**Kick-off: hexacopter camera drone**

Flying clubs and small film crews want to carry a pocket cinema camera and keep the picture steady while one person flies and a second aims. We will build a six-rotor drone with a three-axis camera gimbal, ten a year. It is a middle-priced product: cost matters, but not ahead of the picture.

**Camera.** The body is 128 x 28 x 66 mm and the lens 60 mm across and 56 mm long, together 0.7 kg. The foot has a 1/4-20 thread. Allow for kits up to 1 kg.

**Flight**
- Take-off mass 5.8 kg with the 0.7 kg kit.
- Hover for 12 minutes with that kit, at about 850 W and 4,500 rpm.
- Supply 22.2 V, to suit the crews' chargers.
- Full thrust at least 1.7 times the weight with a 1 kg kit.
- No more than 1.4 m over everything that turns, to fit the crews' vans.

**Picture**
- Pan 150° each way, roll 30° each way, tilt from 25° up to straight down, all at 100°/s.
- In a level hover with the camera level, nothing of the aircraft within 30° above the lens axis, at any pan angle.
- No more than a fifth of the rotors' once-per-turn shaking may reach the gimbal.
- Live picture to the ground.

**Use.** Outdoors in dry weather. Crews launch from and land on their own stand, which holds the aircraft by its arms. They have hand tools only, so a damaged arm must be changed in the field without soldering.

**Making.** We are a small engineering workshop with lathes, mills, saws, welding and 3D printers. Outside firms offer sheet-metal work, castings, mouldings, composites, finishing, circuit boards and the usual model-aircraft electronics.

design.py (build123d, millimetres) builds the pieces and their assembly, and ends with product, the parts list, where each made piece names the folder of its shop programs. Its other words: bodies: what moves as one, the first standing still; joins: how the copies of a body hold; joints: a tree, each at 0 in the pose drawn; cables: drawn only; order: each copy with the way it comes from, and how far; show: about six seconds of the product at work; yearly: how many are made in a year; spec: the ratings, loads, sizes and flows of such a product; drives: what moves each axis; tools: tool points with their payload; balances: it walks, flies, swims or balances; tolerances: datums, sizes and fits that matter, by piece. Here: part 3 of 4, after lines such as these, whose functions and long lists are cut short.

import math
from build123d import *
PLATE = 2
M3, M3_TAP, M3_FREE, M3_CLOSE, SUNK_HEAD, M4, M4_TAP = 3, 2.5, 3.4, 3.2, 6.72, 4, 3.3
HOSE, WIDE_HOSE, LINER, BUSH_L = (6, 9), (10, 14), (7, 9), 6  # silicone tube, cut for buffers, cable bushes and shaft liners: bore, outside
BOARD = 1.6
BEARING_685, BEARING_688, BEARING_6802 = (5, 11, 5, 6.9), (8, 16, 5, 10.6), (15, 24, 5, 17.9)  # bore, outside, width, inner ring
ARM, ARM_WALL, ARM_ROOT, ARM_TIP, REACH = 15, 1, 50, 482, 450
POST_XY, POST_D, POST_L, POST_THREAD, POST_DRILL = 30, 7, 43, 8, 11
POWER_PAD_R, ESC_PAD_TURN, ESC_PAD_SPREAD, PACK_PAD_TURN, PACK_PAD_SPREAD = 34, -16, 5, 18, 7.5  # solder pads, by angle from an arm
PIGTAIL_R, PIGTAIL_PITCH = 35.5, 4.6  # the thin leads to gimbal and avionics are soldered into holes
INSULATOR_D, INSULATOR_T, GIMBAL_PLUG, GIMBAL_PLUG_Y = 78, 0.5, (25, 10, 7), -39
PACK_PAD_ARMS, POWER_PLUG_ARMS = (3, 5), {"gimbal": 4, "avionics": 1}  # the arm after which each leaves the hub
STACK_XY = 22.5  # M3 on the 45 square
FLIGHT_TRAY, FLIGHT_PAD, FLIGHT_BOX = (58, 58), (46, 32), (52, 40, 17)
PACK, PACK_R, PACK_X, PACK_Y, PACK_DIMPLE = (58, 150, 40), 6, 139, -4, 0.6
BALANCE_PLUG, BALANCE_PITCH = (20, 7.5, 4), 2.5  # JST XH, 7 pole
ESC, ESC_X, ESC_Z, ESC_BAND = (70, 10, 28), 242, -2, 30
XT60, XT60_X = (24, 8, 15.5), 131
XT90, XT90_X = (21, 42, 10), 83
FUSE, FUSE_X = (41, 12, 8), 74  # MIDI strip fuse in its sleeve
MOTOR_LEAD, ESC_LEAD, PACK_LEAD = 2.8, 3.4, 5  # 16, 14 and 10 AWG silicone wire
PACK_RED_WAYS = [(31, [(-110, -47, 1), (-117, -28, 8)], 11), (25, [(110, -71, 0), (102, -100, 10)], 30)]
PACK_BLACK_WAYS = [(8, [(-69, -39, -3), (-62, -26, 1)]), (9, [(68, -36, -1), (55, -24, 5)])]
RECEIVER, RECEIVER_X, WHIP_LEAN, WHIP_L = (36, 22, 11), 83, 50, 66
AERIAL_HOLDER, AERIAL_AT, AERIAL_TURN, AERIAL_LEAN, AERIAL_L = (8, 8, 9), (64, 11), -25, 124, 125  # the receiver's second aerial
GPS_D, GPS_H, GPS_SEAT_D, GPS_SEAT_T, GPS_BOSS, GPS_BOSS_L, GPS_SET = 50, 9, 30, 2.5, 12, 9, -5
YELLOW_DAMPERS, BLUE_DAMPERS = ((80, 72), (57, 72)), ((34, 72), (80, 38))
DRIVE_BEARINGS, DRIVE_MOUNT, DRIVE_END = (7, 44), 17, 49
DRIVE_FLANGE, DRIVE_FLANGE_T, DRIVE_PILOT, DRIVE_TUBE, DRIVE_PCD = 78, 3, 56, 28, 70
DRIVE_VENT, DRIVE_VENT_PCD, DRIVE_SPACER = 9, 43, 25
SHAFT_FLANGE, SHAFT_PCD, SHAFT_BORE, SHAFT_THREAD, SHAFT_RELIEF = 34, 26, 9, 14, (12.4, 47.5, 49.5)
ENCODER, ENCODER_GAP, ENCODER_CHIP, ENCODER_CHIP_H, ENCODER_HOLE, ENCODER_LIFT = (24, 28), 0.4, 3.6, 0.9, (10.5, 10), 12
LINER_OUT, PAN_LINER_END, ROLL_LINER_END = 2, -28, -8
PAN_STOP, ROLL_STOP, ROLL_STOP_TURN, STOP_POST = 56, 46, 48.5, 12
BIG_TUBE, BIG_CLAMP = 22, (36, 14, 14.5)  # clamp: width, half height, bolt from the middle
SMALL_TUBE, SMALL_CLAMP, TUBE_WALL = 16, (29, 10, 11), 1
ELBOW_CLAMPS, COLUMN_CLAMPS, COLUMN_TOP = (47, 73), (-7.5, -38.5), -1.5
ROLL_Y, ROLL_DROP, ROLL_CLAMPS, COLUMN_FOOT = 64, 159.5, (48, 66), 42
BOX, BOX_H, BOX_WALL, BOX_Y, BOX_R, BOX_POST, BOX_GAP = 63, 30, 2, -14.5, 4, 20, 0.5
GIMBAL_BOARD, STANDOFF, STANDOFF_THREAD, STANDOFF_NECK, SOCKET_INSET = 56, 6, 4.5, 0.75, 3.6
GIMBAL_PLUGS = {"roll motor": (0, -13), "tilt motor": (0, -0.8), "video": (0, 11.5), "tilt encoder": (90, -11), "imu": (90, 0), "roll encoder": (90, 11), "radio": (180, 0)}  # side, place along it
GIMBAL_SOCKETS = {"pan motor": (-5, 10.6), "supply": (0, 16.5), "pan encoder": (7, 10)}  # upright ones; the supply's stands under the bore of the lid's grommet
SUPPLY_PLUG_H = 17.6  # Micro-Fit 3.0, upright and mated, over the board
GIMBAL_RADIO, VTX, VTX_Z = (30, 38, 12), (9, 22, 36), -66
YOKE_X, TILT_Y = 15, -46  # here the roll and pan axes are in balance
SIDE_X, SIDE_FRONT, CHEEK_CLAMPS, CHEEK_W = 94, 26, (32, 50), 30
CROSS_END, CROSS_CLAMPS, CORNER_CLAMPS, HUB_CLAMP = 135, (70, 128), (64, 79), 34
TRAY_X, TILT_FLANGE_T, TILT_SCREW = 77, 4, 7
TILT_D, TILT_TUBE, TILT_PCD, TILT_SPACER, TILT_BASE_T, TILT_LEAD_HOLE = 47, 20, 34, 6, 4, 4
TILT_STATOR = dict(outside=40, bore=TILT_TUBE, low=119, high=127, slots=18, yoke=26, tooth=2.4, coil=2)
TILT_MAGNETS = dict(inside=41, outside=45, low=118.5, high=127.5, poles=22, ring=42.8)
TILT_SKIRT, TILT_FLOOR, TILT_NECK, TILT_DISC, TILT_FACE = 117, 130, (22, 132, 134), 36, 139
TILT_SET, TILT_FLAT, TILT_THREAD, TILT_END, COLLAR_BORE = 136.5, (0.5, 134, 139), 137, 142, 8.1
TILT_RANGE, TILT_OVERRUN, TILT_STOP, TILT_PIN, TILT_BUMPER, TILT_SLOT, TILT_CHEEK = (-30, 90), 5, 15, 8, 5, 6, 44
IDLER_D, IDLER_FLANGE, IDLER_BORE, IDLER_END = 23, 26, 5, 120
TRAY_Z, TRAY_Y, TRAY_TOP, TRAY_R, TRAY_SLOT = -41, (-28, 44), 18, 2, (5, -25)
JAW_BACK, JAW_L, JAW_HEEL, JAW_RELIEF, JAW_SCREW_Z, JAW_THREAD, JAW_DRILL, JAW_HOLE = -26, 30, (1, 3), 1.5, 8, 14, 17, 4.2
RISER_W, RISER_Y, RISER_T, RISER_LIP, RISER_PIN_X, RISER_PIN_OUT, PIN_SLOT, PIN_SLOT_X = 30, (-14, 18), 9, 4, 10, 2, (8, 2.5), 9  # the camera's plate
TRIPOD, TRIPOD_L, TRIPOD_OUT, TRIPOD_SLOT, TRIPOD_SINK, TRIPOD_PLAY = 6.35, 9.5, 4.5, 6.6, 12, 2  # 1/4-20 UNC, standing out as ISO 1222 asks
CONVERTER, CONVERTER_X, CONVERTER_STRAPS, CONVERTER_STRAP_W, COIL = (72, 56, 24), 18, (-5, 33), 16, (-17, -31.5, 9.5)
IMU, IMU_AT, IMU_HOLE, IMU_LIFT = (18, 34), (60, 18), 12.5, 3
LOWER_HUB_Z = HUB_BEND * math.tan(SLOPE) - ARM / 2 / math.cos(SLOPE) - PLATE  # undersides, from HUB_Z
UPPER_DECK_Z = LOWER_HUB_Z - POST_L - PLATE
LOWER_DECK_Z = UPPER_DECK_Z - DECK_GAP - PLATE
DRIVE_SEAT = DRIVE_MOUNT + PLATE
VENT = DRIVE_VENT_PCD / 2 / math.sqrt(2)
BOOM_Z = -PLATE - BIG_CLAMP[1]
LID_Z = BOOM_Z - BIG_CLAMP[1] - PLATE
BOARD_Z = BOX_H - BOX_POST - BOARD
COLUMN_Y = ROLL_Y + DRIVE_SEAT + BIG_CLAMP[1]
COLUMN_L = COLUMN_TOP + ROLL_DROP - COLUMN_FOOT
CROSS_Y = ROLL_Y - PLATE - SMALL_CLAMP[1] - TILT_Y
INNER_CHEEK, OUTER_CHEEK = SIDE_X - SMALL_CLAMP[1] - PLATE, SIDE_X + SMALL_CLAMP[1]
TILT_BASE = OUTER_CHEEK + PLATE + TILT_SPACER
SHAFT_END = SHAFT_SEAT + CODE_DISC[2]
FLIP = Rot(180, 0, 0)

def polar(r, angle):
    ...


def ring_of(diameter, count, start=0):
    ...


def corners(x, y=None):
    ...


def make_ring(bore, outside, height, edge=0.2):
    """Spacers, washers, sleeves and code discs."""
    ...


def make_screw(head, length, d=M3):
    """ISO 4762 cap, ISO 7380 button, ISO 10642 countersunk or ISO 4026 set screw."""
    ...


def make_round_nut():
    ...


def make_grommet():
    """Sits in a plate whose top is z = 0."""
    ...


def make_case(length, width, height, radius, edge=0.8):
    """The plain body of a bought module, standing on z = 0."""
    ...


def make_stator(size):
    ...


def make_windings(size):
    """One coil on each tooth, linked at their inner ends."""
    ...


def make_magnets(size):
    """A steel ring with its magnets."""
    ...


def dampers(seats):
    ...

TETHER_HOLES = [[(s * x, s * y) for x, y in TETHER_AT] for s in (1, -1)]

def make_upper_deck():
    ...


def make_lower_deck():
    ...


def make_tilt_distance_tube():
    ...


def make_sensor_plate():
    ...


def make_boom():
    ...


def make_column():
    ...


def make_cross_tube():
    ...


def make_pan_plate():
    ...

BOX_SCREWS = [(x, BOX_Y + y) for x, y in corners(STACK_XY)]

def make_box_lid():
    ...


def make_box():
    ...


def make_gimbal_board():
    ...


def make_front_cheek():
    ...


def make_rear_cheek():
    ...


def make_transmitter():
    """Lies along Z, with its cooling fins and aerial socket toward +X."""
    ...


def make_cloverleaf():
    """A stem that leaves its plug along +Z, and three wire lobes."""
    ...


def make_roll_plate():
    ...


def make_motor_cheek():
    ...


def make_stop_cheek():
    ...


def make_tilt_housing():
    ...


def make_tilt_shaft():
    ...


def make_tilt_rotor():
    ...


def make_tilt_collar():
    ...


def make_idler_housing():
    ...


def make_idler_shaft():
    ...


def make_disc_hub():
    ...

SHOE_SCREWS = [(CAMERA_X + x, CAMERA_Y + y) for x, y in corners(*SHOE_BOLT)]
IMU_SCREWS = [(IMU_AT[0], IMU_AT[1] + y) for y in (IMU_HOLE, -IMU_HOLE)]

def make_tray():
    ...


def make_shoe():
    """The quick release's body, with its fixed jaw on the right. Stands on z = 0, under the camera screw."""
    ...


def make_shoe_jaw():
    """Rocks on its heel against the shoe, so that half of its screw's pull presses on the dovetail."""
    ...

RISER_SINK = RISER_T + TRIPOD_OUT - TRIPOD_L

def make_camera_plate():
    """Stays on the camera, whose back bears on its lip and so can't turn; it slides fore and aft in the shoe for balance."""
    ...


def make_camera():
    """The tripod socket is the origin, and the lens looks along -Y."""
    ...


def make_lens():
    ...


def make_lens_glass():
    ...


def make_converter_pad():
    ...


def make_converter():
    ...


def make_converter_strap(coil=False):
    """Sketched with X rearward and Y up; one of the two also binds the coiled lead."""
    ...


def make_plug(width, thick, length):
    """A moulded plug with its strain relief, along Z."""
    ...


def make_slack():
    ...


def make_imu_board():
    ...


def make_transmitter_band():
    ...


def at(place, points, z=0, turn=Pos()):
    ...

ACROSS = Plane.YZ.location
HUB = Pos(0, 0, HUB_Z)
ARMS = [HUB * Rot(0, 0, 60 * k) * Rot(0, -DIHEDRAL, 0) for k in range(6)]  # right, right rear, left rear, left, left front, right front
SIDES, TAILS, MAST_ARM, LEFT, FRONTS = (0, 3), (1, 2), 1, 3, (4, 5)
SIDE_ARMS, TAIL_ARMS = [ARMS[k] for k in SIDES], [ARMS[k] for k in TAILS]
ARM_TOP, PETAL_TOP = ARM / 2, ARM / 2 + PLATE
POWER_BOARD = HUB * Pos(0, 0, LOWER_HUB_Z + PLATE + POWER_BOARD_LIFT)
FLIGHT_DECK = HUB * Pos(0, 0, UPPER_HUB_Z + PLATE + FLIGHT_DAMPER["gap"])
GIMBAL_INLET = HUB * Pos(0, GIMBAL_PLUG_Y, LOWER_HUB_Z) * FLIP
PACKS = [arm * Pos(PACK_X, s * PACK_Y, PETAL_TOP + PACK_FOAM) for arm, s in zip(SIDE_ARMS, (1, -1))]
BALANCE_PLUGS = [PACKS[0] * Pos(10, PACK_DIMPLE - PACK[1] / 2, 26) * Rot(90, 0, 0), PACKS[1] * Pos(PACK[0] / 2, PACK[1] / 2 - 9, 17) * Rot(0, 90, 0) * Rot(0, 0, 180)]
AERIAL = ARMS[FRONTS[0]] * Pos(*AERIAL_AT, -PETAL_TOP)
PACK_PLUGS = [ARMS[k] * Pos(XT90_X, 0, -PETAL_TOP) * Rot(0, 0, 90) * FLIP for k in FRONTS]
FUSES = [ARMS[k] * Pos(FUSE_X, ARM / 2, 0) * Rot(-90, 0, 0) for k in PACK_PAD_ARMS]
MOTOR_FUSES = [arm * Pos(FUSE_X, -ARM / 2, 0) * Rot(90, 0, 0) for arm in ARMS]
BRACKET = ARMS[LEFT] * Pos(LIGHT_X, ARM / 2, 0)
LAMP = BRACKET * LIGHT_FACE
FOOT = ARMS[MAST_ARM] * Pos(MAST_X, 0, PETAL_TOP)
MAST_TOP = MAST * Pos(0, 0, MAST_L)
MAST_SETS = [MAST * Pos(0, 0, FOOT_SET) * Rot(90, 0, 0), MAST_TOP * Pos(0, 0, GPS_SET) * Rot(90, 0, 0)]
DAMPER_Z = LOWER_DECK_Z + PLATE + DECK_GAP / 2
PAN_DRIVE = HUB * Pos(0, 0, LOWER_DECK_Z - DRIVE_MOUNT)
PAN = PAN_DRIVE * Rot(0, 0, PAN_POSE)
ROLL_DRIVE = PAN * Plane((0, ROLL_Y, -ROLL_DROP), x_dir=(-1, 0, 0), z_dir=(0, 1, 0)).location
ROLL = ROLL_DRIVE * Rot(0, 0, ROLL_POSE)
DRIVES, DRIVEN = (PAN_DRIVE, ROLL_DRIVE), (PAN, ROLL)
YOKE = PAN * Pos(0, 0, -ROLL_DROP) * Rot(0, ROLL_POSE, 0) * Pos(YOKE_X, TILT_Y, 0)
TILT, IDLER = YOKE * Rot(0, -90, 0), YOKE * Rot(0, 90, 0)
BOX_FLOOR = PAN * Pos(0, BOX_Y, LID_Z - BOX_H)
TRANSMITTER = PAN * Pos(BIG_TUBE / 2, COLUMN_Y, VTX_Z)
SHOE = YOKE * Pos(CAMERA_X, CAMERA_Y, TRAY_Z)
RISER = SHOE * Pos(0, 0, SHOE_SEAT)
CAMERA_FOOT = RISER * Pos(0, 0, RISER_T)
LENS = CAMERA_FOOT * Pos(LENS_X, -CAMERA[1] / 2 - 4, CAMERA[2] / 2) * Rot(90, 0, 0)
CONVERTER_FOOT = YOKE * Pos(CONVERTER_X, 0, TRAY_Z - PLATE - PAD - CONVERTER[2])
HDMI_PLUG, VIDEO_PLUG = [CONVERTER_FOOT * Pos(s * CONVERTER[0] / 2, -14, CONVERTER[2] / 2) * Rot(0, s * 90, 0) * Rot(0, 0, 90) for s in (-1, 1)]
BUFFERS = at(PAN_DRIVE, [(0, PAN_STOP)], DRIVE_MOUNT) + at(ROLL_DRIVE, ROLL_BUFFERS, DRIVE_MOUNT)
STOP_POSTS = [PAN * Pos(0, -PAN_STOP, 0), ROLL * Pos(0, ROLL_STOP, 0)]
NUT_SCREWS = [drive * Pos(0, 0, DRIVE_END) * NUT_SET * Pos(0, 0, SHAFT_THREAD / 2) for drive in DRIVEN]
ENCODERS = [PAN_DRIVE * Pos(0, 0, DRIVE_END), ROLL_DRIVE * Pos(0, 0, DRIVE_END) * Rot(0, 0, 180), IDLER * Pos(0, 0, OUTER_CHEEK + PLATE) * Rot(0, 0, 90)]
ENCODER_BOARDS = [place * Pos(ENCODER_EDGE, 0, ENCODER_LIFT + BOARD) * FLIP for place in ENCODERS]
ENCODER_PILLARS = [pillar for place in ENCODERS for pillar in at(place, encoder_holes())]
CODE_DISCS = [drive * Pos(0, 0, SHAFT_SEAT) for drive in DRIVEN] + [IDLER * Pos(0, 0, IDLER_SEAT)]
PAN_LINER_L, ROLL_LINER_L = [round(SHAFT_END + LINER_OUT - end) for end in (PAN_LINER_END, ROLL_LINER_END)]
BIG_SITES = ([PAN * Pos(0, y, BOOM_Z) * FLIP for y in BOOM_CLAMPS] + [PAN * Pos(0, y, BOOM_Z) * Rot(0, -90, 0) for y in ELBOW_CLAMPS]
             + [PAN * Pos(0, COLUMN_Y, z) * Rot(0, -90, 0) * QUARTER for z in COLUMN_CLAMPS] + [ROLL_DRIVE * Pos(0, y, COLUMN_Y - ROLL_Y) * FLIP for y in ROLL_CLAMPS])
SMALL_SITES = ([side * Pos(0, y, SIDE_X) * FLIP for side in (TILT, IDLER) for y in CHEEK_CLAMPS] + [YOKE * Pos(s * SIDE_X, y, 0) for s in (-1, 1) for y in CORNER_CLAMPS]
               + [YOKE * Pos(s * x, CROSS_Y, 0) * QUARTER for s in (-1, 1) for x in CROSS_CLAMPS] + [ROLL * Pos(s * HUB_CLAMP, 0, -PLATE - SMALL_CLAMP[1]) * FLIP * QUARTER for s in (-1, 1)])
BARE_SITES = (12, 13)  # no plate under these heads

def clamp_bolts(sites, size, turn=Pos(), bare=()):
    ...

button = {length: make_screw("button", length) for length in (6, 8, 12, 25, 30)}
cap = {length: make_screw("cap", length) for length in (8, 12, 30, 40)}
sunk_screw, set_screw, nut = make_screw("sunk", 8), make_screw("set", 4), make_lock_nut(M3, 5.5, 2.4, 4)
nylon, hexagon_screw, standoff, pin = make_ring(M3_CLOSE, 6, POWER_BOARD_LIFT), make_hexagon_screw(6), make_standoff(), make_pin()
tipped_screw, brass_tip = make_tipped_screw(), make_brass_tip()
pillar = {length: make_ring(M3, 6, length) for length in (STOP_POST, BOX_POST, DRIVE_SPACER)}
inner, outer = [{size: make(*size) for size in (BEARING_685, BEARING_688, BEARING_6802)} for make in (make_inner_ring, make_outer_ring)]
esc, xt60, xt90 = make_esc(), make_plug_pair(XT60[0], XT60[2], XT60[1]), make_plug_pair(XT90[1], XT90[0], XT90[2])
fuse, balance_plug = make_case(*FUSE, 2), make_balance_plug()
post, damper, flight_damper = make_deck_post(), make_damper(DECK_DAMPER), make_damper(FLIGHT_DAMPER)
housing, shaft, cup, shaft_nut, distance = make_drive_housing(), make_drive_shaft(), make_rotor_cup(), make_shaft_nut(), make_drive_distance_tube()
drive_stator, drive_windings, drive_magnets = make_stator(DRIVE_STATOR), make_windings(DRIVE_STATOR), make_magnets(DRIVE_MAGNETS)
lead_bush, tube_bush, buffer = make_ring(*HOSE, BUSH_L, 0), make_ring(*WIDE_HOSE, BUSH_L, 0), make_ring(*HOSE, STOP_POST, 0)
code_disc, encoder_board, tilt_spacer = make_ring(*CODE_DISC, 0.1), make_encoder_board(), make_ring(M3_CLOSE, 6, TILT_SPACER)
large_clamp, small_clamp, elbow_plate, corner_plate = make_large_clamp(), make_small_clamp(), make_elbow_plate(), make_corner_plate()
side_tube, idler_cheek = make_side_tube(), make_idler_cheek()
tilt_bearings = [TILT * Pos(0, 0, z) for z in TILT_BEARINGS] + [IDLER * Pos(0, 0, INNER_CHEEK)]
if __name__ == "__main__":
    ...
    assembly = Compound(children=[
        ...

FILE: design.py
        *[place * xt90 for place in PACK_PLUGS],  # Pack plug
        *[place * fuse for place in FUSES],  # Pack fuse
        *[place * fuse for place in MOTOR_FUSES],  # Motor fuse
        *[place * post for place in at(HUB, corners(POST_XY), UPPER_DECK_Z + PLATE)],  # Deck post
        *[place * button[8] for place in at(HUB, corners(POST_XY), LOWER_HUB_Z + PLATE) + at(HUB, corners(POST_XY), UPPER_DECK_Z, FLIP)],  # Post screw, thread lock
        HUB * Pos(0, 0, UPPER_DECK_Z) * make_upper_deck(),  # Upper deck-1
        HUB * Pos(0, 0, LOWER_DECK_Z) * make_lower_deck(),  # Lower deck-1
        *[place * damper for place in at(HUB, dampers(YELLOW_DAMPERS), DAMPER_Z)],  # Soft damper
        *[place * damper for place in at(HUB, dampers(BLUE_DAMPERS), DAMPER_Z)],  # Firm damper
        *[place * housing for place in DRIVES],  # Drive housing
        *[place * drive_stator for place in DRIVES],  # Drive stator
        *[place * drive_windings for place in DRIVES],  # Drive windings
        *[place * Pos(-VENT, VENT, DRIVE_SEAT - 1) * lead_bush for place in DRIVES],  # Lead bush
        *[place * Pos(0, 0, z) * outer[BEARING_6802] for place in DRIVES for z in DRIVE_BEARINGS],  # Drive bearing outer ring
        *[place * Pos(0, 0, z) * inner[BEARING_6802] for place in DRIVEN for z in DRIVE_BEARINGS],  # Drive bearing inner ring
        *[place * pillar[DRIVE_SPACER] for drive in DRIVES for place in at(drive, ring_of(DRIVE_PCD, 4), DRIVE_SEAT + DRIVE_FLANGE_T)],  # Drive pillar
        *[place * button[12] for drive in DRIVES for place in at(drive, ring_of(DRIVE_PCD, 4), DRIVE_MOUNT, FLIP)],  # Housing screw, thread lock
        *[place * button[8] for drive in DRIVES for place in at(drive, ring_of(DRIVE_PCD, 4), DRIVE_END)],  # Pillar screw, thread lock
        *[place * shaft for place in DRIVEN],  # Drive shaft
        *[place * distance for place in DRIVEN],  # Drive distance tube
        PAN * Pos(0, 0, PAN_LINER_END) * make_ring(*LINER, PAN_LINER_L, 0),  # Pan liner-1
        ROLL * Pos(0, 0, ROLL_LINER_END) * make_ring(*LINER, ROLL_LINER_L, 0),  # Roll liner-1
        *[place * cup for place in DRIVEN],  # Magnet cup
        *[place * drive_magnets for place in DRIVEN],  # Drive magnet ring
        *[place * button[8] for drive in DRIVEN for place in at(drive, ring_of(SHAFT_PCD, 4, 45), -PLATE, FLIP)],  # Shaft screw, thread lock
        *[place * Pos(0, 0, DRIVE_END) * shaft_nut for place in DRIVEN],  # Shaft nut
        *[place * tipped_screw for place in NUT_SCREWS],  # Nut set screw, thread lock
        *[place * brass_tip for place in NUT_SCREWS],  # Set screw tip
        *[place * code_disc for place in CODE_DISCS],  # Encoder magnet
        *[place * encoder_board for place in ENCODER_BOARDS],  # Encoder board
        *[place * pillar[ENCODER_LIFT] for place in ENCODER_PILLARS],  # Encoder spacer
        *[place * end * button[6] for end in (Pos(0, 0, -PLATE) * FLIP, Pos(0, 0, ENCODER_LIFT + BOARD)) for place in ENCODER_PILLARS],  # Encoder screw, thread lock
        *[place * Pos(0, 0, -STOP_POST) * pillar[STOP_POST] for place in BUFFERS],  # Stop pillar
        *[place * Pos(0, 0, -STOP_POST) * buffer for place in BUFFERS],  # Stop buffer
        *[place * Pos(0, 0, PLATE) * button[8] for place in BUFFERS],  # Buffer screw, thread lock
        *[place * pillar[STOP_POST] for place in STOP_POSTS],  # Stop post
        *[place * Pos(0, 0, -PLATE) * FLIP * button[8] for place in STOP_POSTS],  # Stop post screw, thread lock
        PAN_DRIVE * Pos(0, 0, DRIVE_END - PLATE) * make_sensor_plate(),  # Sensor plate-1
        PAN * Pos(0, 0, -PLATE) * make_pan_plate(),  # Pan plate-1
        PAN * Pos(0, 0, BOOM_Z) * make_boom(),  # Boom-1
        PAN * Pos(0, COLUMN_Y, COLUMN_TOP - COLUMN_L) * Rot(90, 0, 0) * make_column(),  # Column-1
        *[site * large_clamp for site in BIG_SITES],  # Large clamp
        *[place * cap[40] for place in clamp_bolts(BIG_SITES, BIG_CLAMP)],  # Large clamp bolt
        *[place * nut for place in clamp_bolts(BIG_SITES, BIG_CLAMP, FLIP)],  # Large clamp nut
        *[PAN * Pos(x, 0, 0) * ACROSS * elbow_plate for x in (BIG_CLAMP[1], -BIG_CLAMP[1] - PLATE)],  # Elbow plate
        ROLL_DRIVE * Pos(0, 0, DRIVE_MOUNT) * make_front_cheek(),  # Front cheek-1
        ROLL_DRIVE * Pos(0, 0, DRIVE_END - PLATE) * make_rear_cheek(),  # Rear cheek-1
        PAN * Pos(0, 0, LID_Z) * make_box_lid(),  # Box lid-1
        PAN * Pos(0, 0, LID_Z + PLATE) * make_grommet(),  # Lid grommet-1
        *[place * pillar[BOX_POST] for place in at(PAN, BOX_SCREWS, LID_Z - BOX_POST)],  # Box pillar
        *[place * button[8] for place in at(PAN, BOX_SCREWS, LID_Z + PLATE)],  # Lid screw, thread lock
        BOX_FLOOR * Pos(0, 0, BOARD_Z) * make_gimbal_board(),  # Gimbal board-1
        *[place * standoff for place in at(BOX_FLOOR, corners(STACK_XY), BOARD_Z, FLIP)],  # Board standoff, thread lock
        BOX_FLOOR * make_box(),  # Controller box-1
        *[place * button[6] for place in at(BOX_FLOOR, corners(STACK_XY), 0, FLIP)],  # Box screw, thread lock
        BOX_FLOOR * Pos(0, 8, 0) * FLIP * make_case(*GIMBAL_RADIO, 2),  # Gimbal receiver-1
        TRANSMITTER * make_transmitter(),  # Video transmitter-1
        PAN * Pos(0, COLUMN_Y, VTX_Z + 5) * make_transmitter_band(),  # Transmitter tape-1
        TRANSMITTER * Pos(VTX[0] + 4, 0, 5 - VTX[2] / 2) * Rot(0, 90, 0) * make_cloverleaf(),  # Cloverleaf aerial-1
        ROLL * Pos(0, 0, -PLATE) * make_roll_plate(),  # Roll plate-1
        YOKE * Plane((0, CROSS_Y, 0), x_dir=(0, 0, 1), z_dir=(0, 1, 0)).location * make_cross_tube(),  # Cross tube-1
        *[YOKE * Pos(s * (CROSS_END + 1), CROSS_Y, 0) * Rot(0, -90 * s, 0) * tube_bush for s in (1, -1)],  # Tube bush
        *[YOKE * Pos(s * SIDE_X, SIDE_FRONT, 0) * side_tube for s in (-1, 1)],  # Side tube
        *[site * small_clamp for site in SMALL_SITES],  # Small clamp
        *[place * cap[30] for place in clamp_bolts(SMALL_SITES, SMALL_CLAMP, bare=BARE_SITES)],  # Small clamp bolt
        *[place * nut for place in clamp_bolts(SMALL_SITES, SMALL_CLAMP, FLIP)],  # Small clamp nut
        *[YOKE * Pos(0, 0, z * (SMALL_CLAMP[1] + PLATE / 2)) * Rot(0, turn, 0) * Pos(0, 0, -PLATE / 2) * corner_plate for z in (-1, 1) for turn in (180, 0)],  # Corner plate
        TILT * Pos(0, 0, OUTER_CHEEK) * make_motor_cheek(),  # Motor cheek-1
        TILT * Pos(0, 0, INNER_CHEEK) * make_stop_cheek(),  # Stop cheek-1
        *[IDLER * Pos(0, 0, z) * idler_cheek for z in (OUTER_CHEEK, INNER_CHEEK)],  # Idler cheek
        TILT * make_tilt_housing(),  # Tilt housing-1
        *[place * tilt_spacer for place in at(TILT, ring_of(TILT_PCD, 4, 45), OUTER_CHEEK + PLATE)],  # Tilt spacer
        *[place * button[12] for place in at(TILT, ring_of(TILT_PCD, 4, 45), OUTER_CHEEK, FLIP)],  # Tilt housing screw, thread lock
        TILT * make_stator(TILT_STATOR),  # Tilt stator-1
        TILT * make_windings(TILT_STATOR),  # Tilt windings-1
        *[place * outer[BEARING_688] for place in tilt_bearings],  # Tilt bearing outer ring
        *[place * inner[BEARING_688] for place in tilt_bearings],  # Tilt bearing inner ring
        TILT * make_tilt_shaft(),  # Tilt shaft-1
        TILT * Pos(0, -TILT_STOP, TRAY_X) * pin,  # Stop pin-1
        RISER * Pos(RISER_PIN_X, 0, -RISER_PIN_OUT) * pin,  # Stop pin-2
        TILT * Pos(0, -TILT_STOP, TRAY_X + TILT_FLANGE_T) * make_ring(M3, TILT_BUMPER, TILT_PIN - TILT_FLANGE_T, 0),  # Stop bumper-1
        TILT * make_tilt_distance_tube(),  # Tilt distance tube-1
        TILT * make_tilt_collar(),  # Tilt collar-1
        TILT * make_tilt_rotor(),  # Tilt bell-1
        TILT * make_magnets(TILT_MAGNETS),  # Tilt magnet ring-1
        TILT * Pos(BEARING_688[0] / 2 - TILT_FLAT[0] + 4, 0, TILT_SET) * Rot(0, 90, 0) * set_screw,  # Tilt set screw, thread lock-1
        TILT * Pos(0, 0, TILT_FACE) * make_round_nut(),  # Tilt nut, thread lock-1
        IDLER * make_idler_housing(),  # Idler housing-1
        IDLER * make_idler_shaft(),  # Idler shaft-1
        CODE_DISCS[2] * make_disc_hub(),  # Disc hub-1
        YOKE * make_tray(),  # Camera tray-1
        *[place * hexagon_screw for side in (TILT, IDLER) for place in at(side, corners(TILT_SCREW), TRAY_X - PLATE, FLIP)],  # Tray screw, thread lock
        YOKE * Pos(*IMU_AT, TRAY_Z + IMU_LIFT) * make_imu_board(),  # IMU board-1
        *[place * nylon for place in at(YOKE, IMU_SCREWS, TRAY_Z)],  # IMU spacer
        *[place * button[12] for place in at(YOKE, IMU_SCREWS, TRAY_Z + IMU_LIFT + BOARD)],  # IMU screw
        *[place * nut for place in at(YOKE, IMU_SCREWS, TRAY_Z - PLATE, FLIP)],  # IMU nut
        SHOE * make_shoe(),  # Camera shoe-1
        SHOE * make_shoe_jaw(),  # Shoe jaw-1
        SHOE * Pos(JAW_BACK, 0, JAW_SCREW_Z) * Rot(0, -90, 0) * make_screw("cap", 20, M4),  # Jaw screw-1
        RISER * make_camera_plate(),  # Camera plate-1
        *[place * button[8] for place in at(YOKE, SHOE_SCREWS, TRAY_Z - PLATE, FLIP)],  # Shoe screw, thread lock
        RISER * Pos(0, 0, RISER_SINK) * FLIP * make_screw("tripod", TRIPOD_L, TRIPOD),  # Tripod screw-1
        CAMERA_FOOT * make_camera(),  # Camera-1
        LENS * make_lens(),  # Lens-1
        LENS * make_lens_glass(),  # Lens glass-1
        CONVERTER_FOOT * Pos(0, 0, CONVERTER[2]) * make_converter_pad(),  # Converter pad-1
        CONVERTER_FOOT * make_converter(),  # Video converter-1
        CONVERTER_FOOT * make_slack(),  # Supply lead-1
        HDMI_PLUG * make_plug(20, 11, 40),  # HDMI plug-1
        VIDEO_PLUG * make_plug(9, 9, 17),  # Video plug-1
        YOKE * Pos(CONVERTER_STRAPS[0], 0, 0) * ACROSS * make_converter_strap(coil=True),  # Coil strap-1
        YOKE * Pos(CONVERTER_STRAPS[1], 0, 0) * ACROSS * make_converter_strap(),  # Converter strap-1
    ])


# ================================================================ the product
def spot(place, x=0, y=0, z=0):
    return [round(v, 3) for v in (place * Pos(x, y, z)).position]


def heading(place, x=0, y=0, z=1):
    return [round(v, 6) for v in (place * Pos(x, y, z)).position - place.position]


def named(piece, *numbers):
    return [f"{piece}-{k}" for k in numbers or (1,)]


def batch(piece, count, k=0):
    """The k-th set of count copies."""
    return named(piece, *range(k * count + 1, (k + 1) * count + 1))


def put(copies, place=HUB, way=(0, 0, 1), travel=30):
    return {"put": named(copies) if isinstance(copies, str) else copies, "from": heading(place, *way), "travel": travel}


def first(copies):
    return {"put": named(copies) if isinstance(copies, str) else copies}


def fit(group, steps, place=HUB, way=(0, 0, 1), travel=30):
    """Builds a group aside, and puts it in."""
    return [{"group": group, "steps": steps}, put(["@" + group], place, way, travel)]


def wind(copies):
    return {"put": copies, "in_place": "wound"}


BELOW, RIGHT, LEFTWARD, FRONT, REAR = (0, 0, -1), (1, 0, 0), (-1, 0, 0), (0, -1, 0), (0, 1, 0)
ARM_NAMES = ["Side arm-1", "Arm-1", "Arm-2", "Side arm-2", "Arm-3", "Arm-4"]


def motor_fixed(k):
    return [f"Motor {part}-{k + 1}" for part in ("base", "stator", "windings")] + batch("Motor bearing outer ring", 2, k)


def motor_turning(k):
    return [f"Motor {part}-{k + 1}" for part in ("bell", "magnet can", "shaft", "circlip", "grub screw")] + batch("Motor bearing inner ring", 2, k)


def propeller(k):
    return f"Propeller {'CW' if k % 2 else 'CCW'}-{k // 2 + 1}"


def tapes(k):
    if k in TAILS:
        return batch("Tail controller tape", 1, k - 1) + batch("Tail lead tape", 3, k - 1) + batch("Tail power tape", 1, k - 1)
    return batch("Controller tape", 1, max(k - 2, 0)) + batch("Lead tape", 2, max(k - 2, 0)) + batch("Power tape", 1, max(k - 3, 0)) * (k != LEFT)


def bearing(piece, number):
    return [f"{piece} bearing outer ring-{number}", f"{piece} bearing inner ring-{number}"]

def clamped(tube, size, place, way, ahead, behind):
    """A tube with its clamps, which slide on from its two ends."""
    return [first([tube]), *[put(named(f"{size} clamp", *[k + 1 for k in sites]), place, [s * v for v in way], 110) for s, sites in ((1, ahead), (-1, behind))]]


def bolt_up(size, *sites):
    site = {"Large": BIG_SITES, "Small": SMALL_SITES}[size][sites[0]]
    bolts, nuts = [[copy for k in sites for copy in batch(f"{size} clamp {part}", 2, k)] for part in ("bolt", "nut")]
    return [put(bolts, site, travel=45), put(nuts, site, BELOW, 10)]


def arm_steps(k):
    arm, sleeves = ARMS[k], batch("Arm sleeve", 4, k) + (batch("Arm sleeve", 2, 12 + SIDES.index(k)) if k in SIDES else [])
    motor = [first(motor_fixed(k) + motor_turning(k)), put(batch("Motor plate", 1, k), arm, BELOW), put(batch("Motor screw, thread lock", 4, k), arm, BELOW),
             put(batch("Stud adapter", 1, k), arm), put(batch("Adapter screw, thread lock", 3, k), arm)]
    return fit(f"arm {k + 1}", [
        first([ARM_NAMES[k]]), put(sleeves, arm), *fit(f"motor {k + 1}", motor, arm), put(batch("Motor plate bolt", 2, k), arm, BELOW), put(batch("Motor plate nut", 2, k), arm),
        put(batch("Speed controller", 1, k) + batch("Controller plug", 1, k), arm, FRONT), wind(tapes(k))], arm, travel=40)


def housing_steps(k):
    """A pan or roll housing goes on its plate."""
    drive, stops = DRIVES[k], ((1,), (2, 3))[k]
    housing = [first(batch("Drive housing", 1, k)), put(batch("Lead bush", 1, k), drive), put(bearing("Drive", 2 * k + 1), drive, BELOW),
               put(batch("Drive stator", 1, k) + batch("Drive windings", 1, k), drive, BELOW)]
    return [*fit(f"housing {k + 1}", housing, drive), put(batch("Drive pillar", 4, k), drive), put(batch("Housing screw, thread lock", 4, k), drive, BELOW),
            put(named("Stop pillar", *stops), drive, BELOW), put(named("Buffer screw, thread lock", *stops), drive), put(named("Stop buffer", *stops), drive, BELOW)]


def shaft_steps(k, plate):
    drive = DRIVEN[k]
    return [first(batch("Drive shaft", 1, k)), *fit(f"cup {k + 1}", [first(batch("Magnet cup", 1, k)), put(batch("Drive magnet ring", 1, k), drive)], drive, BELOW), put(plate, drive, BELOW),
            put(batch("Shaft screw, thread lock", 4, k), drive, BELOW), put(batch("Stop post", 1, k), drive), put(batch("Stop post screw, thread lock", 1, k), drive, BELOW),
            put(("Pan liner", "Roll liner")[k], drive, BELOW, 70)]


def nut_steps(k):
    """The shaft stands in its first bearing; the second slides down it and is pressed in by its outer ring."""
    drive = DRIVEN[k]
    return [put(batch("Drive distance tube", 1, k), drive, travel=50), put(bearing("Drive", 2 * k + 2), drive), put(batch("Shaft nut", 1, k), drive, travel=15),
            put(batch("Nut set screw, thread lock", 1, k) + batch("Set screw tip", 1, k), NUT_SCREWS[k], travel=10), *encoder_steps(k)]


def pillar_steps(k):
    return [put(batch("Encoder spacer", 2, k), ENCODERS[k]), put(batch("Encoder screw, thread lock", 2, k), ENCODERS[k], BELOW)]


def encoder_steps(k):
    return [put(batch(piece, count, n), ENCODERS[k], travel=12) for piece, count, n in (("Encoder magnet", 1, k), ("Encoder board", 1, k), ("Encoder screw, thread lock", 2, k + 3))]


def side_steps(k, cheek):
    side, sites = (TILT, IDLER)[k], (2 * k, 2 * k + 1)
    tube = clamped(f"Side tube-{k + 1}", "Small", YOKE, FRONT, sites, [site + 4 for site in sites])
    return [*fit(f"side tube {k + 1}", tube, side, BELOW), put([cheek], side, BELOW), *bolt_up("Small", *sites)]


TILT_STEPS = [
    first("Tilt housing"), put(bearing("Tilt", 1), TILT, BELOW), put(["Tilt stator-1", "Tilt windings-1"], TILT),
    put(batch("Tilt spacer", 4), TILT, BELOW), put("Motor cheek", TILT, BELOW), put(batch("Tilt housing screw, thread lock", 4), TILT, BELOW), *side_steps(0, "Stop cheek-1"),
    *fit("tilt shaft", [first("Tilt shaft"), put("Stop pin", TILT), put("Stop bumper", TILT)], TILT, BELOW, 70), put("Tilt distance tube", TILT, travel=60), put(bearing("Tilt", 2), TILT), put("Tilt collar", TILT),
    *fit("tilt bell", [first("Tilt bell"), put("Tilt magnet ring", TILT, BELOW)], TILT), put("Tilt nut, thread lock", TILT), put("Tilt set screw, thread lock", TILT, RIGHT)]
IDLER_STEPS = [
    first("Idler cheek"), *pillar_steps(2), *fit("idler housing", [first("Idler housing"), put(bearing("Tilt", 3), IDLER, BELOW)], IDLER, BELOW),
    *side_steps(1, "Idler cheek-2"), put("Idler shaft", IDLER, BELOW, 45), put("Disc hub", IDLER), *encoder_steps(2)]
YOKE_STEPS = [
    first("Camera tray"), put(batch("IMU spacer", 2), YOKE), put("IMU board", YOKE), put(batch("IMU screw", 2), YOKE), put(batch("IMU nut", 2), YOKE, BELOW),
    put("Camera shoe", YOKE), put(batch("Shoe screw, thread lock", 4), YOKE, BELOW),
    *fit("tilt drive", TILT_STEPS, TILT), put(batch("Tray screw, thread lock", 4), TILT, BELOW, 12), *fit("idler", IDLER_STEPS, IDLER), put(batch("Tray screw, thread lock", 4, 1), IDLER, BELOW, 12),
    put(batch("Corner plate", 2), YOKE, BELOW), *fit("cross tube", clamped("Cross tube-1", "Small", YOKE, RIGHT, (10, 11, 12), (8, 9, 13)), YOKE),
    put("Tube bush", YOKE, RIGHT), put(["Tube bush-2"], YOKE, LEFTWARD),
    put(batch("Corner plate", 2, 1), YOKE), *bolt_up("Small", *range(4, 12)), *fit("roll shaft", shaft_steps(1, "Roll plate"), ROLL), *bolt_up("Small", *BARE_SITES)]
ELBOW_STEPS = [
    *shaft_steps(0, "Pan plate"), *fit("boom", clamped("Boom-1", "Large", PAN, FRONT, (0,), (1, 2, 3)), PAN, BELOW),
    *fit("lid", [first("Box lid"), put("Lid grommet", PAN), put(batch("Box pillar", 4), PAN, BELOW), put(batch("Lid screw, thread lock", 4), PAN)], PAN, BELOW), *bolt_up("Large", 0, 1),
    put("Elbow plate", PAN, RIGHT), *fit("column", clamped("Column-1", "Large", PAN, BELOW, (6, 7), (4, 5)), PAN, LEFTWARD), put(["Elbow plate-2"], PAN, LEFTWARD), *bolt_up("Large", *range(2, 6)),
    *fit("front cheek", [first("Front cheek"), *housing_steps(1)], PAN, FRONT, 50),
    *fit("rear cheek", [first("Rear cheek"), *pillar_steps(1)], PAN, REAR), put(batch("Pillar screw, thread lock", 4, 1), PAN, REAR), *bolt_up("Large", 6, 7),
    put("Video transmitter", PAN, RIGHT), wind(["Transmitter tape-1"]), put("Cloverleaf aerial", PAN, RIGHT)]
DAMPERS = batch("Soft damper", 8) + batch("Firm damper", 8)
GIMBAL_STEPS = [
    first("Lower deck"), *housing_steps(0), *fit("sensor plate", [first("Sensor plate"), *pillar_steps(0)]), put(batch("Pillar screw, thread lock", 4)),
    *fit("elbow", ELBOW_STEPS, HUB, BELOW, 70), *nut_steps(0),
    # the three leads that come down the pan shaft are plugged in while the board is still in the hand
    put("Gimbal board", PAN, BELOW), put(batch("Board standoff, thread lock", 4), PAN, BELOW), put("Controller box", PAN, BELOW, 40), put(batch("Box screw, thread lock", 4), PAN, BELOW), put("Gimbal receiver", PAN, BELOW),
    *fit("yoke", YOKE_STEPS, PAN, FRONT, 70), *nut_steps(1), put(DAMPERS)]
CAMERA_PARTS = ["Camera-1", "Lens-1", "Lens glass-1"]  # bought as a kit; the lens' bayonet is left out
ORDER = [
    first("Lower hub plate"), put(batch("Deck post", 4), HUB, BELOW), put(batch("Post screw, thread lock", 4)),
    put("Insulator"), put(batch("Power board spacer", 4)), put("Power board"), put(batch("Power board screw", 4)), put(batch("Power board nut", 4), HUB, BELOW), put("Gimbal plug", HUB, BELOW),
    *[step for k in range(6) for step in arm_steps(k)],
    *fit("upper hub plate", [first("Upper hub plate"), put(batch("Flight damper", 4))]), put("Mast foot", FOOT),
    *[step for k, arm in enumerate(ARMS) for step in (put(batch("Mast bolt", 2) if k == MAST_ARM else batch("Hub bolt", 2, max(k - 1, 0)), arm, travel=35), put(batch("Hub nut", 2, k), arm, BELOW, 15))],
    put("Flight tray"), put("Flight pad"), put("Flight controller"),
    put("Mast"), put("Mast set screw, thread lock", MAST_SETS[0], travel=10), put("Antenna seat"), put(named("Mast set screw, thread lock", 2), MAST_SETS[1]), put("Satellite antenna"),
    put("Light bracket", BRACKET, REAR), put(["Status light-1", "Status light lens-1"], LAMP), *[put(batch("Pack plug", 1, k), plug) for k, plug in enumerate(PACK_PLUGS)],
    *[put(batch("Pack fuse", 1, k), fuse, travel=15) for k, fuse in enumerate(FUSES)],
    *[put(batch("Motor fuse", 1, k), fuse, travel=15) for k, fuse in enumerate(MOTOR_FUSES)],
    *[step for k, arm in enumerate(SIDE_ARMS) for step in (put(batch("Pack tray", 1, k), arm), put(batch("Pack tray bolt", 2, k), arm), put(batch("Pack tray nut", 2, k), arm, BELOW), put(batch("Pack pad", 1, k), arm))],
    put("Radio receiver", ARMS[LEFT]), put("Second aerial", AERIAL, BELOW), put("Upper deck", HUB, BELOW), put(batch("Post screw, thread lock", 4, 1), HUB, BELOW), *fit("gimbal", GIMBAL_STEPS, HUB, BELOW, 50),
    {"group": "camera", "steps": [first(CAMERA_PARTS), *fit("camera plate", [first("Camera plate"), put(named("Stop pin", 2), YOKE, BELOW)], YOKE, BELOW), put("Tripod screw", YOKE, BELOW)]},
    {"put": ["@camera"], "path": [heading(YOKE, -3, 0, 3), heading(YOKE, 0, 0, 6), heading(YOKE, 0, -90, 0)]}, put("Shoe jaw", YOKE, REAR, 40), put("Jaw screw", YOKE, LEFTWARD, 22),
    *fit("converter", [first(["Video converter-1", "Supply lead-1"]), put("Converter pad", YOKE)], YOKE, BELOW), put("HDMI plug", HDMI_PLUG), put("Video plug", VIDEO_PLUG), wind(["Coil strap-1", "Converter strap-1"]),
    *[put(batch("Battery pack", 1, k) + batch("Balance plug", 1, k), arm, (0.8, 0, 0.6), 60) for k, arm in enumerate(SIDE_ARMS)], wind(batch("Pack strap", 4)),
    *[put([copy], ARMS[k]) for k in range(6) for copy in (propeller(k), f"Stud washer-{k + 1}", f"Stud nut-{k + 1}")]]


def drive_fixed(k):
    return [copy for piece, count in (("Drive housing", 1), ("Drive stator", 1), ("Drive windings", 1), ("Lead bush", 1), ("Drive bearing outer ring", 2), ("Drive pillar", 4), ("Housing screw, thread lock", 4), ("Pillar screw, thread lock", 4))
            for copy in batch(piece, count, k)] + encoder(k)


def drive_turning(k):
    return [copy for piece, count in (("Drive shaft", 1), ("Drive distance tube", 1), ("Magnet cup", 1), ("Drive magnet ring", 1), ("Drive bearing inner ring", 2), ("Shaft screw, thread lock", 4), ("Shaft nut", 1), ("Nut set screw, thread lock", 1),
                                      ("Set screw tip", 1), ("Encoder magnet", 1), ("Stop post", 1), ("Stop post screw, thread lock", 1)) for copy in batch(piece, count, k)]


def encoder(k):
    return batch("Encoder board", 1, k) + batch("Encoder spacer", 2, k) + batch("Encoder screw, thread lock", 2, k) + batch("Encoder screw, thread lock", 2, k + 3)


def every(*pieces):
    """All copies of pieces, each given as a name or as (name, count)."""
    return [copy for piece in pieces for copy in (named(piece) if isinstance(piece, str) else batch(*piece))]


BODIES = {
    "frame": ["Lower hub plate-1"],  # the lower deck and the pan housing count with it, though they float a few millimetres on the dampers
    **{f"rotor {k + 1}": motor_turning(k) + [propeller(k)] + every(("Stud adapter", 1, k), ("Adapter screw, thread lock", 3, k), ("Stud washer", 1, k), ("Stud nut", 1, k)) for k in range(6)},
    "elbow": drive_turning(0) + drive_fixed(1) + named("Stop pillar", 2, 3) + named("Stop buffer", 2, 3) + named("Buffer screw, thread lock", 2, 3) + every(
        "Pan plate", "Pan liner", "Boom", "Column", ("Large clamp", 8), ("Large clamp bolt", 16), ("Large clamp nut", 16), ("Elbow plate", 2), "Front cheek", "Rear cheek", "Box lid", "Lid grommet", ("Box pillar", 4),
        ("Lid screw, thread lock", 4), "Gimbal board", ("Board standoff, thread lock", 4), "Controller box", ("Box screw, thread lock", 4), "Gimbal receiver", "Video transmitter", "Transmitter tape", "Cloverleaf aerial"),
    "yoke": drive_turning(1) + encoder(2) + every(
        "Roll plate", "Roll liner", "Cross tube", ("Tube bush", 2), ("Side tube", 2), ("Small clamp", 14), ("Small clamp bolt", 28), ("Small clamp nut", 28), ("Corner plate", 4), "Motor cheek", "Stop cheek", ("Idler cheek", 2),
        "Tilt housing", ("Tilt spacer", 4), ("Tilt housing screw, thread lock", 4), "Tilt stator", "Tilt windings", ("Tilt bearing outer ring", 3), "Idler housing"),
    "tray": CAMERA_PARTS + named("Encoder magnet", 3) + every(
        "Camera tray", ("Tilt bearing inner ring", 3), "Tilt shaft", ("Stop pin", 2), "Stop bumper", "Tilt distance tube", "Tilt collar", "Tilt bell", "Tilt magnet ring", "Tilt set screw, thread lock", "Tilt nut, thread lock", "Idler shaft", "Disc hub",
        ("Tray screw, thread lock", 8), "IMU board", ("IMU spacer", 2), ("IMU screw", 2), ("IMU nut", 2), "Camera shoe", ("Shoe screw, thread lock", 4), "Tripod screw", "Converter pad", "Video converter", "Supply lead", "HDMI plug", "Video plug",
        "Shoe jaw", "Jaw screw", "Camera plate", "Coil strap", "Converter strap")}

BIG_TUBES = ["Boom-1"] * 4 + ["Column-1"] * 4
SMALL_TUBES = [f"Side tube-{n}" for n in (1, 1, 2, 2) * 2] + ["Cross tube-1"] * 6
JOINS = [
    *[[f"{size} clamp-{k + 1}", tube, "clamp"] for size, tubes in (("Large", BIG_TUBES), ("Small", SMALL_TUBES)) for k, tube in enumerate(tubes)],  # bolts to 0.8 N m
    *[[copy, ARM_NAMES[k], "glue"] for k in range(6) for copy in tapes(k)],  # adhesive tape
    *[[f"{piece}-{k + 1}", ARM_NAMES[k], "glue"] for k in range(6) for piece in ("Speed controller", "Controller plug", "Motor fuse")],  # foam tape
    # Each plug pair is drawn as one piece: only its half on the power board's side is taped down, and the other pulls out
    *[[copy, "Lower hub plate-1", "glue"] for copy in batch("Pack plug", 2) + named("Gimbal plug") + named("Insulator")],
    *[[f"Stop buffer-{k}", f"Stop pillar-{k}", "glue"] for k in (1, 2, 3)],
    *[[copy, deck, "snap"] for copy in DAMPERS for deck in ("Lower deck-1", "Upper deck-1")],  # their soft lips are pulled through the decks' holes, one by one
    *[[copy, plate, "snap"] for copy in batch("Flight damper", 4) for plate in ("Upper hub plate-1", "Flight tray-1")],
    # The straps are not knotted: they close by hook and loop, and open for a change of packs or converter
    # The bearings' outer rings are pressed. The inner rings slide on, and their nut clamps them with the distance tube; the idler's single one is lightly pressed, backed by a tube.
    *[join for k in range(2) for join in (
        [f"Pack pad-{k + 1}", f"Pack tray-{k + 1}", "glue"], *[[strap, f"{piece}-{k + 1}", "tie"] for strap in batch("Pack strap", 2, k) for piece in ("Pack tray", "Battery pack")],
        [f"Drive stator-{k + 1}", f"Drive housing-{k + 1}", "glue"], [f"Drive magnet ring-{k + 1}", f"Magnet cup-{k + 1}", "glue"], [f"Encoder magnet-{k + 1}", f"Drive shaft-{k + 1}", "glue"],
        [f"Lead bush-{k + 1}", f"Drive housing-{k + 1}", "glue"], [f"Tube bush-{k + 1}", "Cross tube-1", "glue"], [f"Pack fuse-{k + 1}", ARM_NAMES[PACK_PAD_ARMS[k]], "glue"],
        *[[ring, f"Drive housing-{k + 1}", "press"] for ring in batch("Drive bearing outer ring", 2, k)], [("Pan liner-1", "Roll liner-1")[k], f"Drive shaft-{k + 1}", "glue"])],
    *[[f"Tilt bearing outer ring-{k + 1}", f"{side} housing-1", "press"] for k, side in enumerate(("Tilt", "Tilt", "Idler"))],
    ["Tilt bearing inner ring-3", "Idler shaft-1", "press"], ["Encoder magnet-3", "Disc hub-1", "glue"], ["Stop pin-2", "Camera plate-1", "press"],
    *[[f"{a}-1", f"{b}-1", how] for a, b, how in (
        ("Flight pad", "Flight tray", "glue"), ("Flight controller", "Flight pad", "glue"), ("Radio receiver", "Upper hub plate", "glue"), ("Second aerial", "Lower hub plate", "glue"),
        ("Satellite antenna", "Antenna seat", "glue"),
        ("Status light", "Light bracket", "glue"), ("Gimbal receiver", "Controller box", "glue"), ("Transmitter tape", "Column", "glue"), ("Transmitter tape", "Video transmitter", "glue"),
        ("Tilt stator", "Tilt housing", "glue"), ("Tilt magnet ring", "Tilt bell", "glue"), ("Disc hub", "Idler shaft", "glue"), ("Mast", "Mast foot", "glue"), ("Mast", "Antenna seat", "glue"), ("Stop pin", "Tilt shaft", "press"),
        ("Stop bumper", "Stop pin", "glue"), ("Idler housing", "Idler cheek", "glue"), ("Converter pad", "Video converter", "glue"), ("Coil strap", "Camera tray", "tie"), ("Coil strap", "Video converter", "tie"),
        ("Converter strap", "Camera tray", "tie"), ("Converter strap", "Video converter", "tie"), ("Lid grommet", "Box lid", "snap"))],
    ["Light bracket-1", ARM_NAMES[LEFT], "glue"]]


# ---------------------------------------------------------------- cables
BLACK, RED = "black rubber", "red rubber"


def run(place, *points, body="frame"):
    return [(body, Vector(*spot(place, *point))) for point in points]


def cable(d, finish, *runs):
    """A lead that starts and ends on its first and last point, and rounds the corners between."""
    points = [point for part in runs for point in part]
    way = lambda a, b: [round(v, 3) for v in (b - a).normalized()]
    middles = [[body, [round(v, 2) for v in (a + b) / 2], way(a, b)] for (body, a), (_, b) in zip(points[1:-2], points[2:-1])]
    (body, start), (last, end) = points[0], points[-1]
    return {"d": d, "finish": finish, "through": [[body, list(start), way(start, points[1][1])], *middles, [last, list(end), way(points[-2][1], end)]]}


def pad(arm, turn, radius=POWER_PAD_R, z=BOARD):
    return (*polar(radius, 60 * arm + turn), z)


def land(arm, turn, spread, d):
    """A lead's last stretch: it comes in over the power board's rim and lies flat on its land."""
    x, y = polar(POWER_PAD_R, spread)
    return run(POWER_BOARD * Rot(0, 0, 60 * arm + turn), (x + 11, y, BOARD + d / 2), (x - 3, y, BOARD + d / 2))


def pigtail(name, pin=0):
    """A thin lead's first stretch: up from its hole in the power board, and out between two arms."""
    return run(POWER_BOARD * Rot(0, 0, 60 * POWER_PLUG_ARMS[name] + PACK_PAD_TURN), (PIGTAIL_R, pin * PIGTAIL_PITCH, BOARD), (PIGTAIL_R, pin * PIGTAIL_PITCH, 8), (PIGTAIL_R + 14, pin * 3, 8))


def plug(name, out=0):
    """A point before one of the gimbal board's plugs, from the pan axis."""
    side, place = GIMBAL_PLUGS[name]
    x, y = (place, GIMBAL_BOARD / 2 + out) if side == 90 else (polar(GIMBAL_BOARD / 2 + out, side)[0], place)
    return x, BOX_Y + y, LID_Z - BOX_POST + (13 if side == 0 else 3)  # those on the right stand upright


def flight_bay(k, y, z=0):
    """Into the flight controller's right (0) or left (1) bay."""
    return run(FLIGHT_DECK * Rot(0, 0, 180 * k), (FLIGHT_BOX[0] / 2 + 22, y, 13.5 + z), (FLIGHT_BOX[0] / 2 - 2, y, 13.5 + z))


def arm_cables(k):
    arm, flank, esc = ARMS[k], -ARM / 2 - MOTOR_LEAD / 2 - 0.4, -ARM / 2 - ESC[1] / 2
    phases = [cable(MOTOR_LEAD, colour, run(arm, (REACH + 13.6 - 2.1 * i, 13.6 + 2.1 * i, 14.4), (REACH + 29 - 2 * i, 29 + 3 * i, 14), (REACH + 32 - 3 * i, 33 + 3 * i, -16), (REACH + 16 - 3 * i, 10, -38 - 2 * i),
                                            (REACH - 12 - 3 * i, -13, -26 + 2 * i), (REACH - 30, flank, 3 * i), (400, flank, 3 * i), (320, flank, 3 * i), (298, flank, 3 * i),
                                            (288, esc, ESC_Z + 6 * i), (ESC_X + ESC[0] / 2, esc, ESC_Z + 6 * i)))
              for i, colour in zip((-1, 0, 1), ("dark grey rubber", "black rubber", "dark blue rubber"))]
    flank, mouth = -ARM / 2 - ESC_LEAD / 2 - 0.4, -ARM / 2 - XT60[1] / 2
    power = [cable(ESC_LEAD, colour, run(arm, (ESC_X - ESC[0] / 2, esc + 1, ESC_Z + 4 * s), (198, flank, 3.1 * s), (180, flank, 3.1 * s), (162, flank, 3.1 * s), (152, mouth, 3.3 * s), (XT60_X + XT60[0] / 2, mouth, 3.3 * s)))
             for s, colour in ((1, RED), (-1, BLACK))]
    # From the plug to the power board: the red lead by way of the motor fuse, the black one round it
    inlet, end, middle = XT60_X - XT60[0] / 2, FUSE[0] / 2, FUSE[2] / 2
    power += [cable(ESC_LEAD, RED, run(arm, (inlet, mouth, 3.3), (inlet - 7, mouth, 3.3)), run(MOTOR_FUSES[k], (end + 7, 0, middle), (end, 0, middle))),
              cable(ESC_LEAD, RED, run(MOTOR_FUSES[k], (-end, 0, middle), (-end - 3, 0, middle)), land(k, ESC_PAD_TURN, ESC_PAD_SPREAD, ESC_LEAD)),
              cable(ESC_LEAD, BLACK, run(arm, (inlet, mouth, -3.3), (111, mouth, -3.3), (99, -19.5, -3.3), (56, -20, -2)), land(k, ESC_PAD_TURN, -ESC_PAD_SPREAD, ESC_LEAD))]
    to_bay = run(HUB * Rot(0, 0, 60 * k), (57, 15, 41)) if k % 3 == 2 else []  # two of them go round a corner of the flight tray
    signal = cable(1.6, "dark grey rubber", run(arm, (ESC_X - ESC[0] / 2, esc, ESC_Z), (198, flank, 0), (180, flank, 0), (162, flank, 0), (150, -18, 0), (135, -18, 0), (105, -18, 0), (70, -27, 0), (66, -28, 28)),
                   to_bay, flight_bay(k in (2, 3, 4), (-5, 5, -12)[k % 3]))
    return phases + power + [signal]


def pack_cables(k):
    """From each pack over the front of the hub to the plug under a front arm, and from there to the power board: the red lead by way of the fuse."""
    x, arm, inlet = (1, -1)[k], ARMS[FRONTS[k]], PACK_PAD_ARMS[k]
    to_plug = [cable(PACK_LEAD, colour, run(PACKS[k], (-17, -x * PACK[1] / 2, 27 + 4 * s), (-19, -x * (PACK[1] / 2 + 30), 27 + 4 * s)),
                     run(HUB, (x * 70, -122, 57 - 8 * k + 4 * s), (x * (2 + 4 * s) - 10 * k, -128, 60 - 30 * k + 5 * s), (x * 4 * s - 6, -132 + 4 * s, 8 - 14 * k)),
                     run(arm, (XT90_X + 5 * s + 2, x * 50, -26), (XT90_X + 5 * s, x * XT90[1] / 2, -PETAL_TOP - XT90[2] / 2))) for s, colour in ((1, RED), (-1, BLACK))]
    (red_out, red_corners, red_in), (black_out, black_corners) = PACK_RED_WAYS[k], PACK_BLACK_WAYS[k]
    red, black = [run(arm, *[(XT90_X + 5 * s, -x * (XT90[1] / 2 + y), -PETAL_TOP - XT90[2] / 2) for y in (0, out)]) for s, out in ((1, red_out), (-1, black_out))]
    end, middle = FUSE[0] / 2, FUSE[2] / 2
    return [*to_plug, cable(PACK_LEAD, RED, red, run(HUB, *red_corners), run(FUSES[k], (end + red_in, 0, middle), (end, 0, middle))),
            cable(PACK_LEAD, RED, run(FUSES[k], (-end, 0, middle), (-end - 3, 0, middle)), land(inlet, PACK_PAD_TURN, -PACK_PAD_SPREAD, PACK_LEAD)),
            cable(PACK_LEAD, BLACK, black, run(HUB, *black_corners), land(inlet, PACK_PAD_TURN, PACK_PAD_SPREAD, PACK_LEAD))]


def through_pan(angle, socket, pin=0):
    """Down the hollow pan shaft, and on to an upright socket. The supply's leads arch over the others, and drop through the grommet into the top of their tall plug."""
    (x, y), (sx, sy), board = polar(2, angle), GIMBAL_SOCKETS[socket], LID_Z - BOX_POST
    contact, top, way = (sx + pin, BOX_Y + sy), SHAFT_END - 4, [(x, y, LID_Z + 6), (x, y, LID_Z - 4)]
    if socket == "supply":
        bend = (PAN_LINER_END - board - SUPPLY_PLUG_H) / 4
        top, way = SHAFT_END, [(*place, z + s * bend) for place, z in (((x, y), PAN_LINER_END), (contact, board + SUPPLY_PLUG_H)) for s in (1, -1)]
    return run(PAN_DRIVE, (x, y, top + 14), (x, y, top), (x, y, top - 10)) + run(PAN, (x, y, 0), *way, (*contact, board + 5), body="elbow")


def through_roll(angle):
    """Into the back of the hollow roll shaft, and along inside the cross tube: to the left from 180 degrees, else to the right."""
    x, z = polar(2, angle)
    side, y, back = -1 if angle == 180 else 1, CROSS_Y + abs(x) - 3, ROLL_Y + SHAFT_END + 28
    return (run(PAN, (16 + 3 * x, back, -128 + 3 * z), (x, back, z - ROLL_DROP), (x, ROLL_Y + SHAFT_END - 10, z - ROLL_DROP), body="elbow")
            + run(YOKE, (x - YOKE_X, CROSS_Y + 20, z), (x - YOKE_X, y, z), (side * 22 - YOKE_X, y, z), (side * (CROSS_END - 10), y, z), (side * (CROSS_END + 14), y, z), body="yoke"))


def through_idler(angle):
    """Past the right-hand corner and in through the hollow idler shaft."""
    y, z = polar(1.2, angle)
    return run(YOKE, (CROSS_END + 10, 66, 4 * z), (CROSS_END, 30, 6 * z), (CROSS_END - 3, y, z), body="yoke") + run(YOKE, (IDLER_END - 10, y, z), (TRAY_X + 8, y, z), (TRAY_X - 13, y, z), body="tray")


def coil():
    """Four turns of the HDMI lead, gathered at the waist by the strap."""
    y, z, _ = COIL
    turn = lambda angle, shift: [(x + shift * math.copysign(1, x), y + polar(r, angle)[0], z + polar(r, angle)[1] + (abs(r) > 9) * 1.5)
                                 for x, r in ((-62, 13), (-36, 6.5), (18, 6.5), (48, 13), (48, -13), (18, -6.5), (-36, -6.5), (-62, -13))]
    return [point for angle, shift in ((-38, 0), (-13, 5), (13, 2), (38, 7)) for point in turn(angle, shift)]


def tether(holes):
    """A loop of wire rope that catches the gimbal if the dampers tear out. It hangs on the upper deck with 5 mm of slack, 8 above the elbow; its ferrule is left out"""
    (x0, y), (x1, _) = holes
    low, high = LOWER_DECK_Z - 5, UPPER_DECK_Z + PLATE + 2.5
    return cable(1.2, "stainless steel", run(HUB, ((x0 + x1) / 2, y, low), (x0, y, low), (x0, y, low + 9), (x0, y, high - 4), (x0, y, high), (x1, y, high), (x1, y, high - 4), (x1, y, low + 9), (x1, y, low), ((x0 + x1) / 2, y, low)))


CABLES = [
    *[lead for k in range(6) for lead in arm_cables(k)], *pack_cables(0), *pack_cables(1), *[tether(holes) for holes in TETHER_HOLES],
    # the packs' balance leads, for the charger; each is drawn as one cord
    cable(2, RED, run(PACKS[0], (-12, -PACK[1] / 2 + PACK_DIMPLE, 14), (-12, -PACK[1] / 2 - 12, 12)), run(BALANCE_PLUGS[0], (-4, -18, 6), (0, -14, 2), (0, -BALANCE_PLUG[1] / 2, 2))),
    cable(2, RED, run(PACKS[1], (12, PACK[1] / 2 - PACK_DIMPLE, 26), (12, PACK[1] / 2 + 14, 26)), run(BALANCE_PLUGS[1], (-4, -24, 2), (0, -16, 2), (0, -BALANCE_PLUG[1] / 2, 2))),
    # avionics
    cable(1.2, BLACK, run(ARMS[LEFT], (RECEIVER_X - 6, RECEIVER[1] / 2, PETAL_TOP + 6), (RECEIVER_X - 6, 32, PETAL_TOP + 6), (64, 38, -10)), run(AERIAL, (1, -32, -12), (1, -14, -6), (1, -AERIAL_HOLDER[1] / 2, -6))),
    cable(2, RED, pigtail("avionics"), run(POWER_BOARD, pad(POWER_PLUG_ARMS["avionics"], 28, 76, 5), (22, 72, 38), (48, 40, 42)), flight_bay(0, 13, -2)),
    cable(2.5, BLACK, run(MAST_TOP, (0, GPS_SEAT_D / 2 + 3, GPS_SEAT_T), (0, GPS_SEAT_D / 2 + 2, -10), (0, 4.6, -20), (0, 4.6, -42), (0, 4.6, -76), (-4, 4.6, -96)), flight_bay(0, 10, 2)),
    cable(2, BLACK, run(ARMS[LEFT], (RECEIVER_X - RECEIVER[0] / 2, 6, PETAL_TOP + 6), (52, 8, PETAL_TOP + 7), (52, 10, 27)), flight_bay(1, 10, 2)),
    cable(2.2, BLACK, run(LAMP, (2, 0, 0), (2, 0, -9)), run(BRACKET, (0, 11, -26)), run(HUB, (-182, -24, -32), (-150, -28, -42), (-112, -28, -24), (-84, -30, 4), (-70, -26, 36)), flight_bay(1, 13, 2)),
    cable(1.8, RED, run(LAMP, (-2, 0, 0), (-2, 0, -9)), run(BRACKET, (-7, 12, -24)), run(HUB, (-146, -40, -8), (-160, -52, -42), (-120, -50, -52), (-92, -42, -12), (-74, -32, 34)), flight_bay(1, 13, -2)),
    # to the gimbal's plug under the hub, and on through the pan shaft
    *[lead for s, colour in ((-1, RED), (0, "orange rubber"), (1, BLACK)) for lead in (
        cable(1.8, colour, pigtail("gimbal", s), run(POWER_BOARD, *[(x + 2 * s, y, z) for x, y, z in ((-8, -74, 6), (-30, -106, 3), (-42, -98, -38), (-28, -58, -22))]),
              run(GIMBAL_INLET, *[(x, -3 * s, GIMBAL_PLUG[2] / 2) for x in (2 * s - 23, -GIMBAL_PLUG[0] / 2)])),
        cable(1.8, colour, run(GIMBAL_INLET, *[(x, -3 * s, GIMBAL_PLUG[2] / 2) for x in (GIMBAL_PLUG[0] / 2, 21 - 2 * s)], (21 - 2 * s, -16 + 2 * s, 12), (-3 * s, -26, 6)), through_pan(72 * s + 90, "supply", -3 * s)))],
    cable(2, BLACK, run(PAN_DRIVE, (-VENT, VENT, DRIVE_MOUNT), (-VENT, VENT, 36), (-31, 16, 42), (-33, 15, 58), (-20, 6, 69)), through_pan(-126, "pan motor")),
    cable(2, BLACK, run(ENCODER_BOARDS[0], (ENCODER[0], 0, 4), (ENCODER[0] + 13, 0, 4), (ENCODER[0] + 13, 2, -10), (8, 2, -8)), through_pan(-54, "pan encoder")),
    # round the column and through the roll shaft
    cable(2, RED, run(PAN, plug("roll motor"), plug("roll motor", 20), (54, -6, -24), (70, 20, -38), (64, 42, -76), (38, 69, -92), body="elbow"),
          run(ROLL_DRIVE, (-34, 44, 26), (-28, 26, 38), (-VENT, VENT, 36), (-VENT, VENT, DRIVE_MOUNT), body="elbow")),
    cable(2, BLACK, run(PAN, plug("tilt motor"), plug("tilt motor", 18), (54, 4, -24), (74, 26, -40), (66, 46, -78), (38, 73, -94), (32, 115, -104), body="elbow"), through_roll(180),
          run(TILT, (0, 70, 140), (0, 56, 109), (0, 38, 109), (0, 22, 109), (0, TILT_PCD / 2, TILT_BASE + 1), body="yoke")),
    cable(2, RED, run(PAN, plug("video"), plug("video", 16), (56, 16, -30), (58, 36, -52), (30, 69, -54), (16, 73, -60), (16, COLUMN_Y - VTX[1] / 2, VTX_Z - 8), body="elbow")),
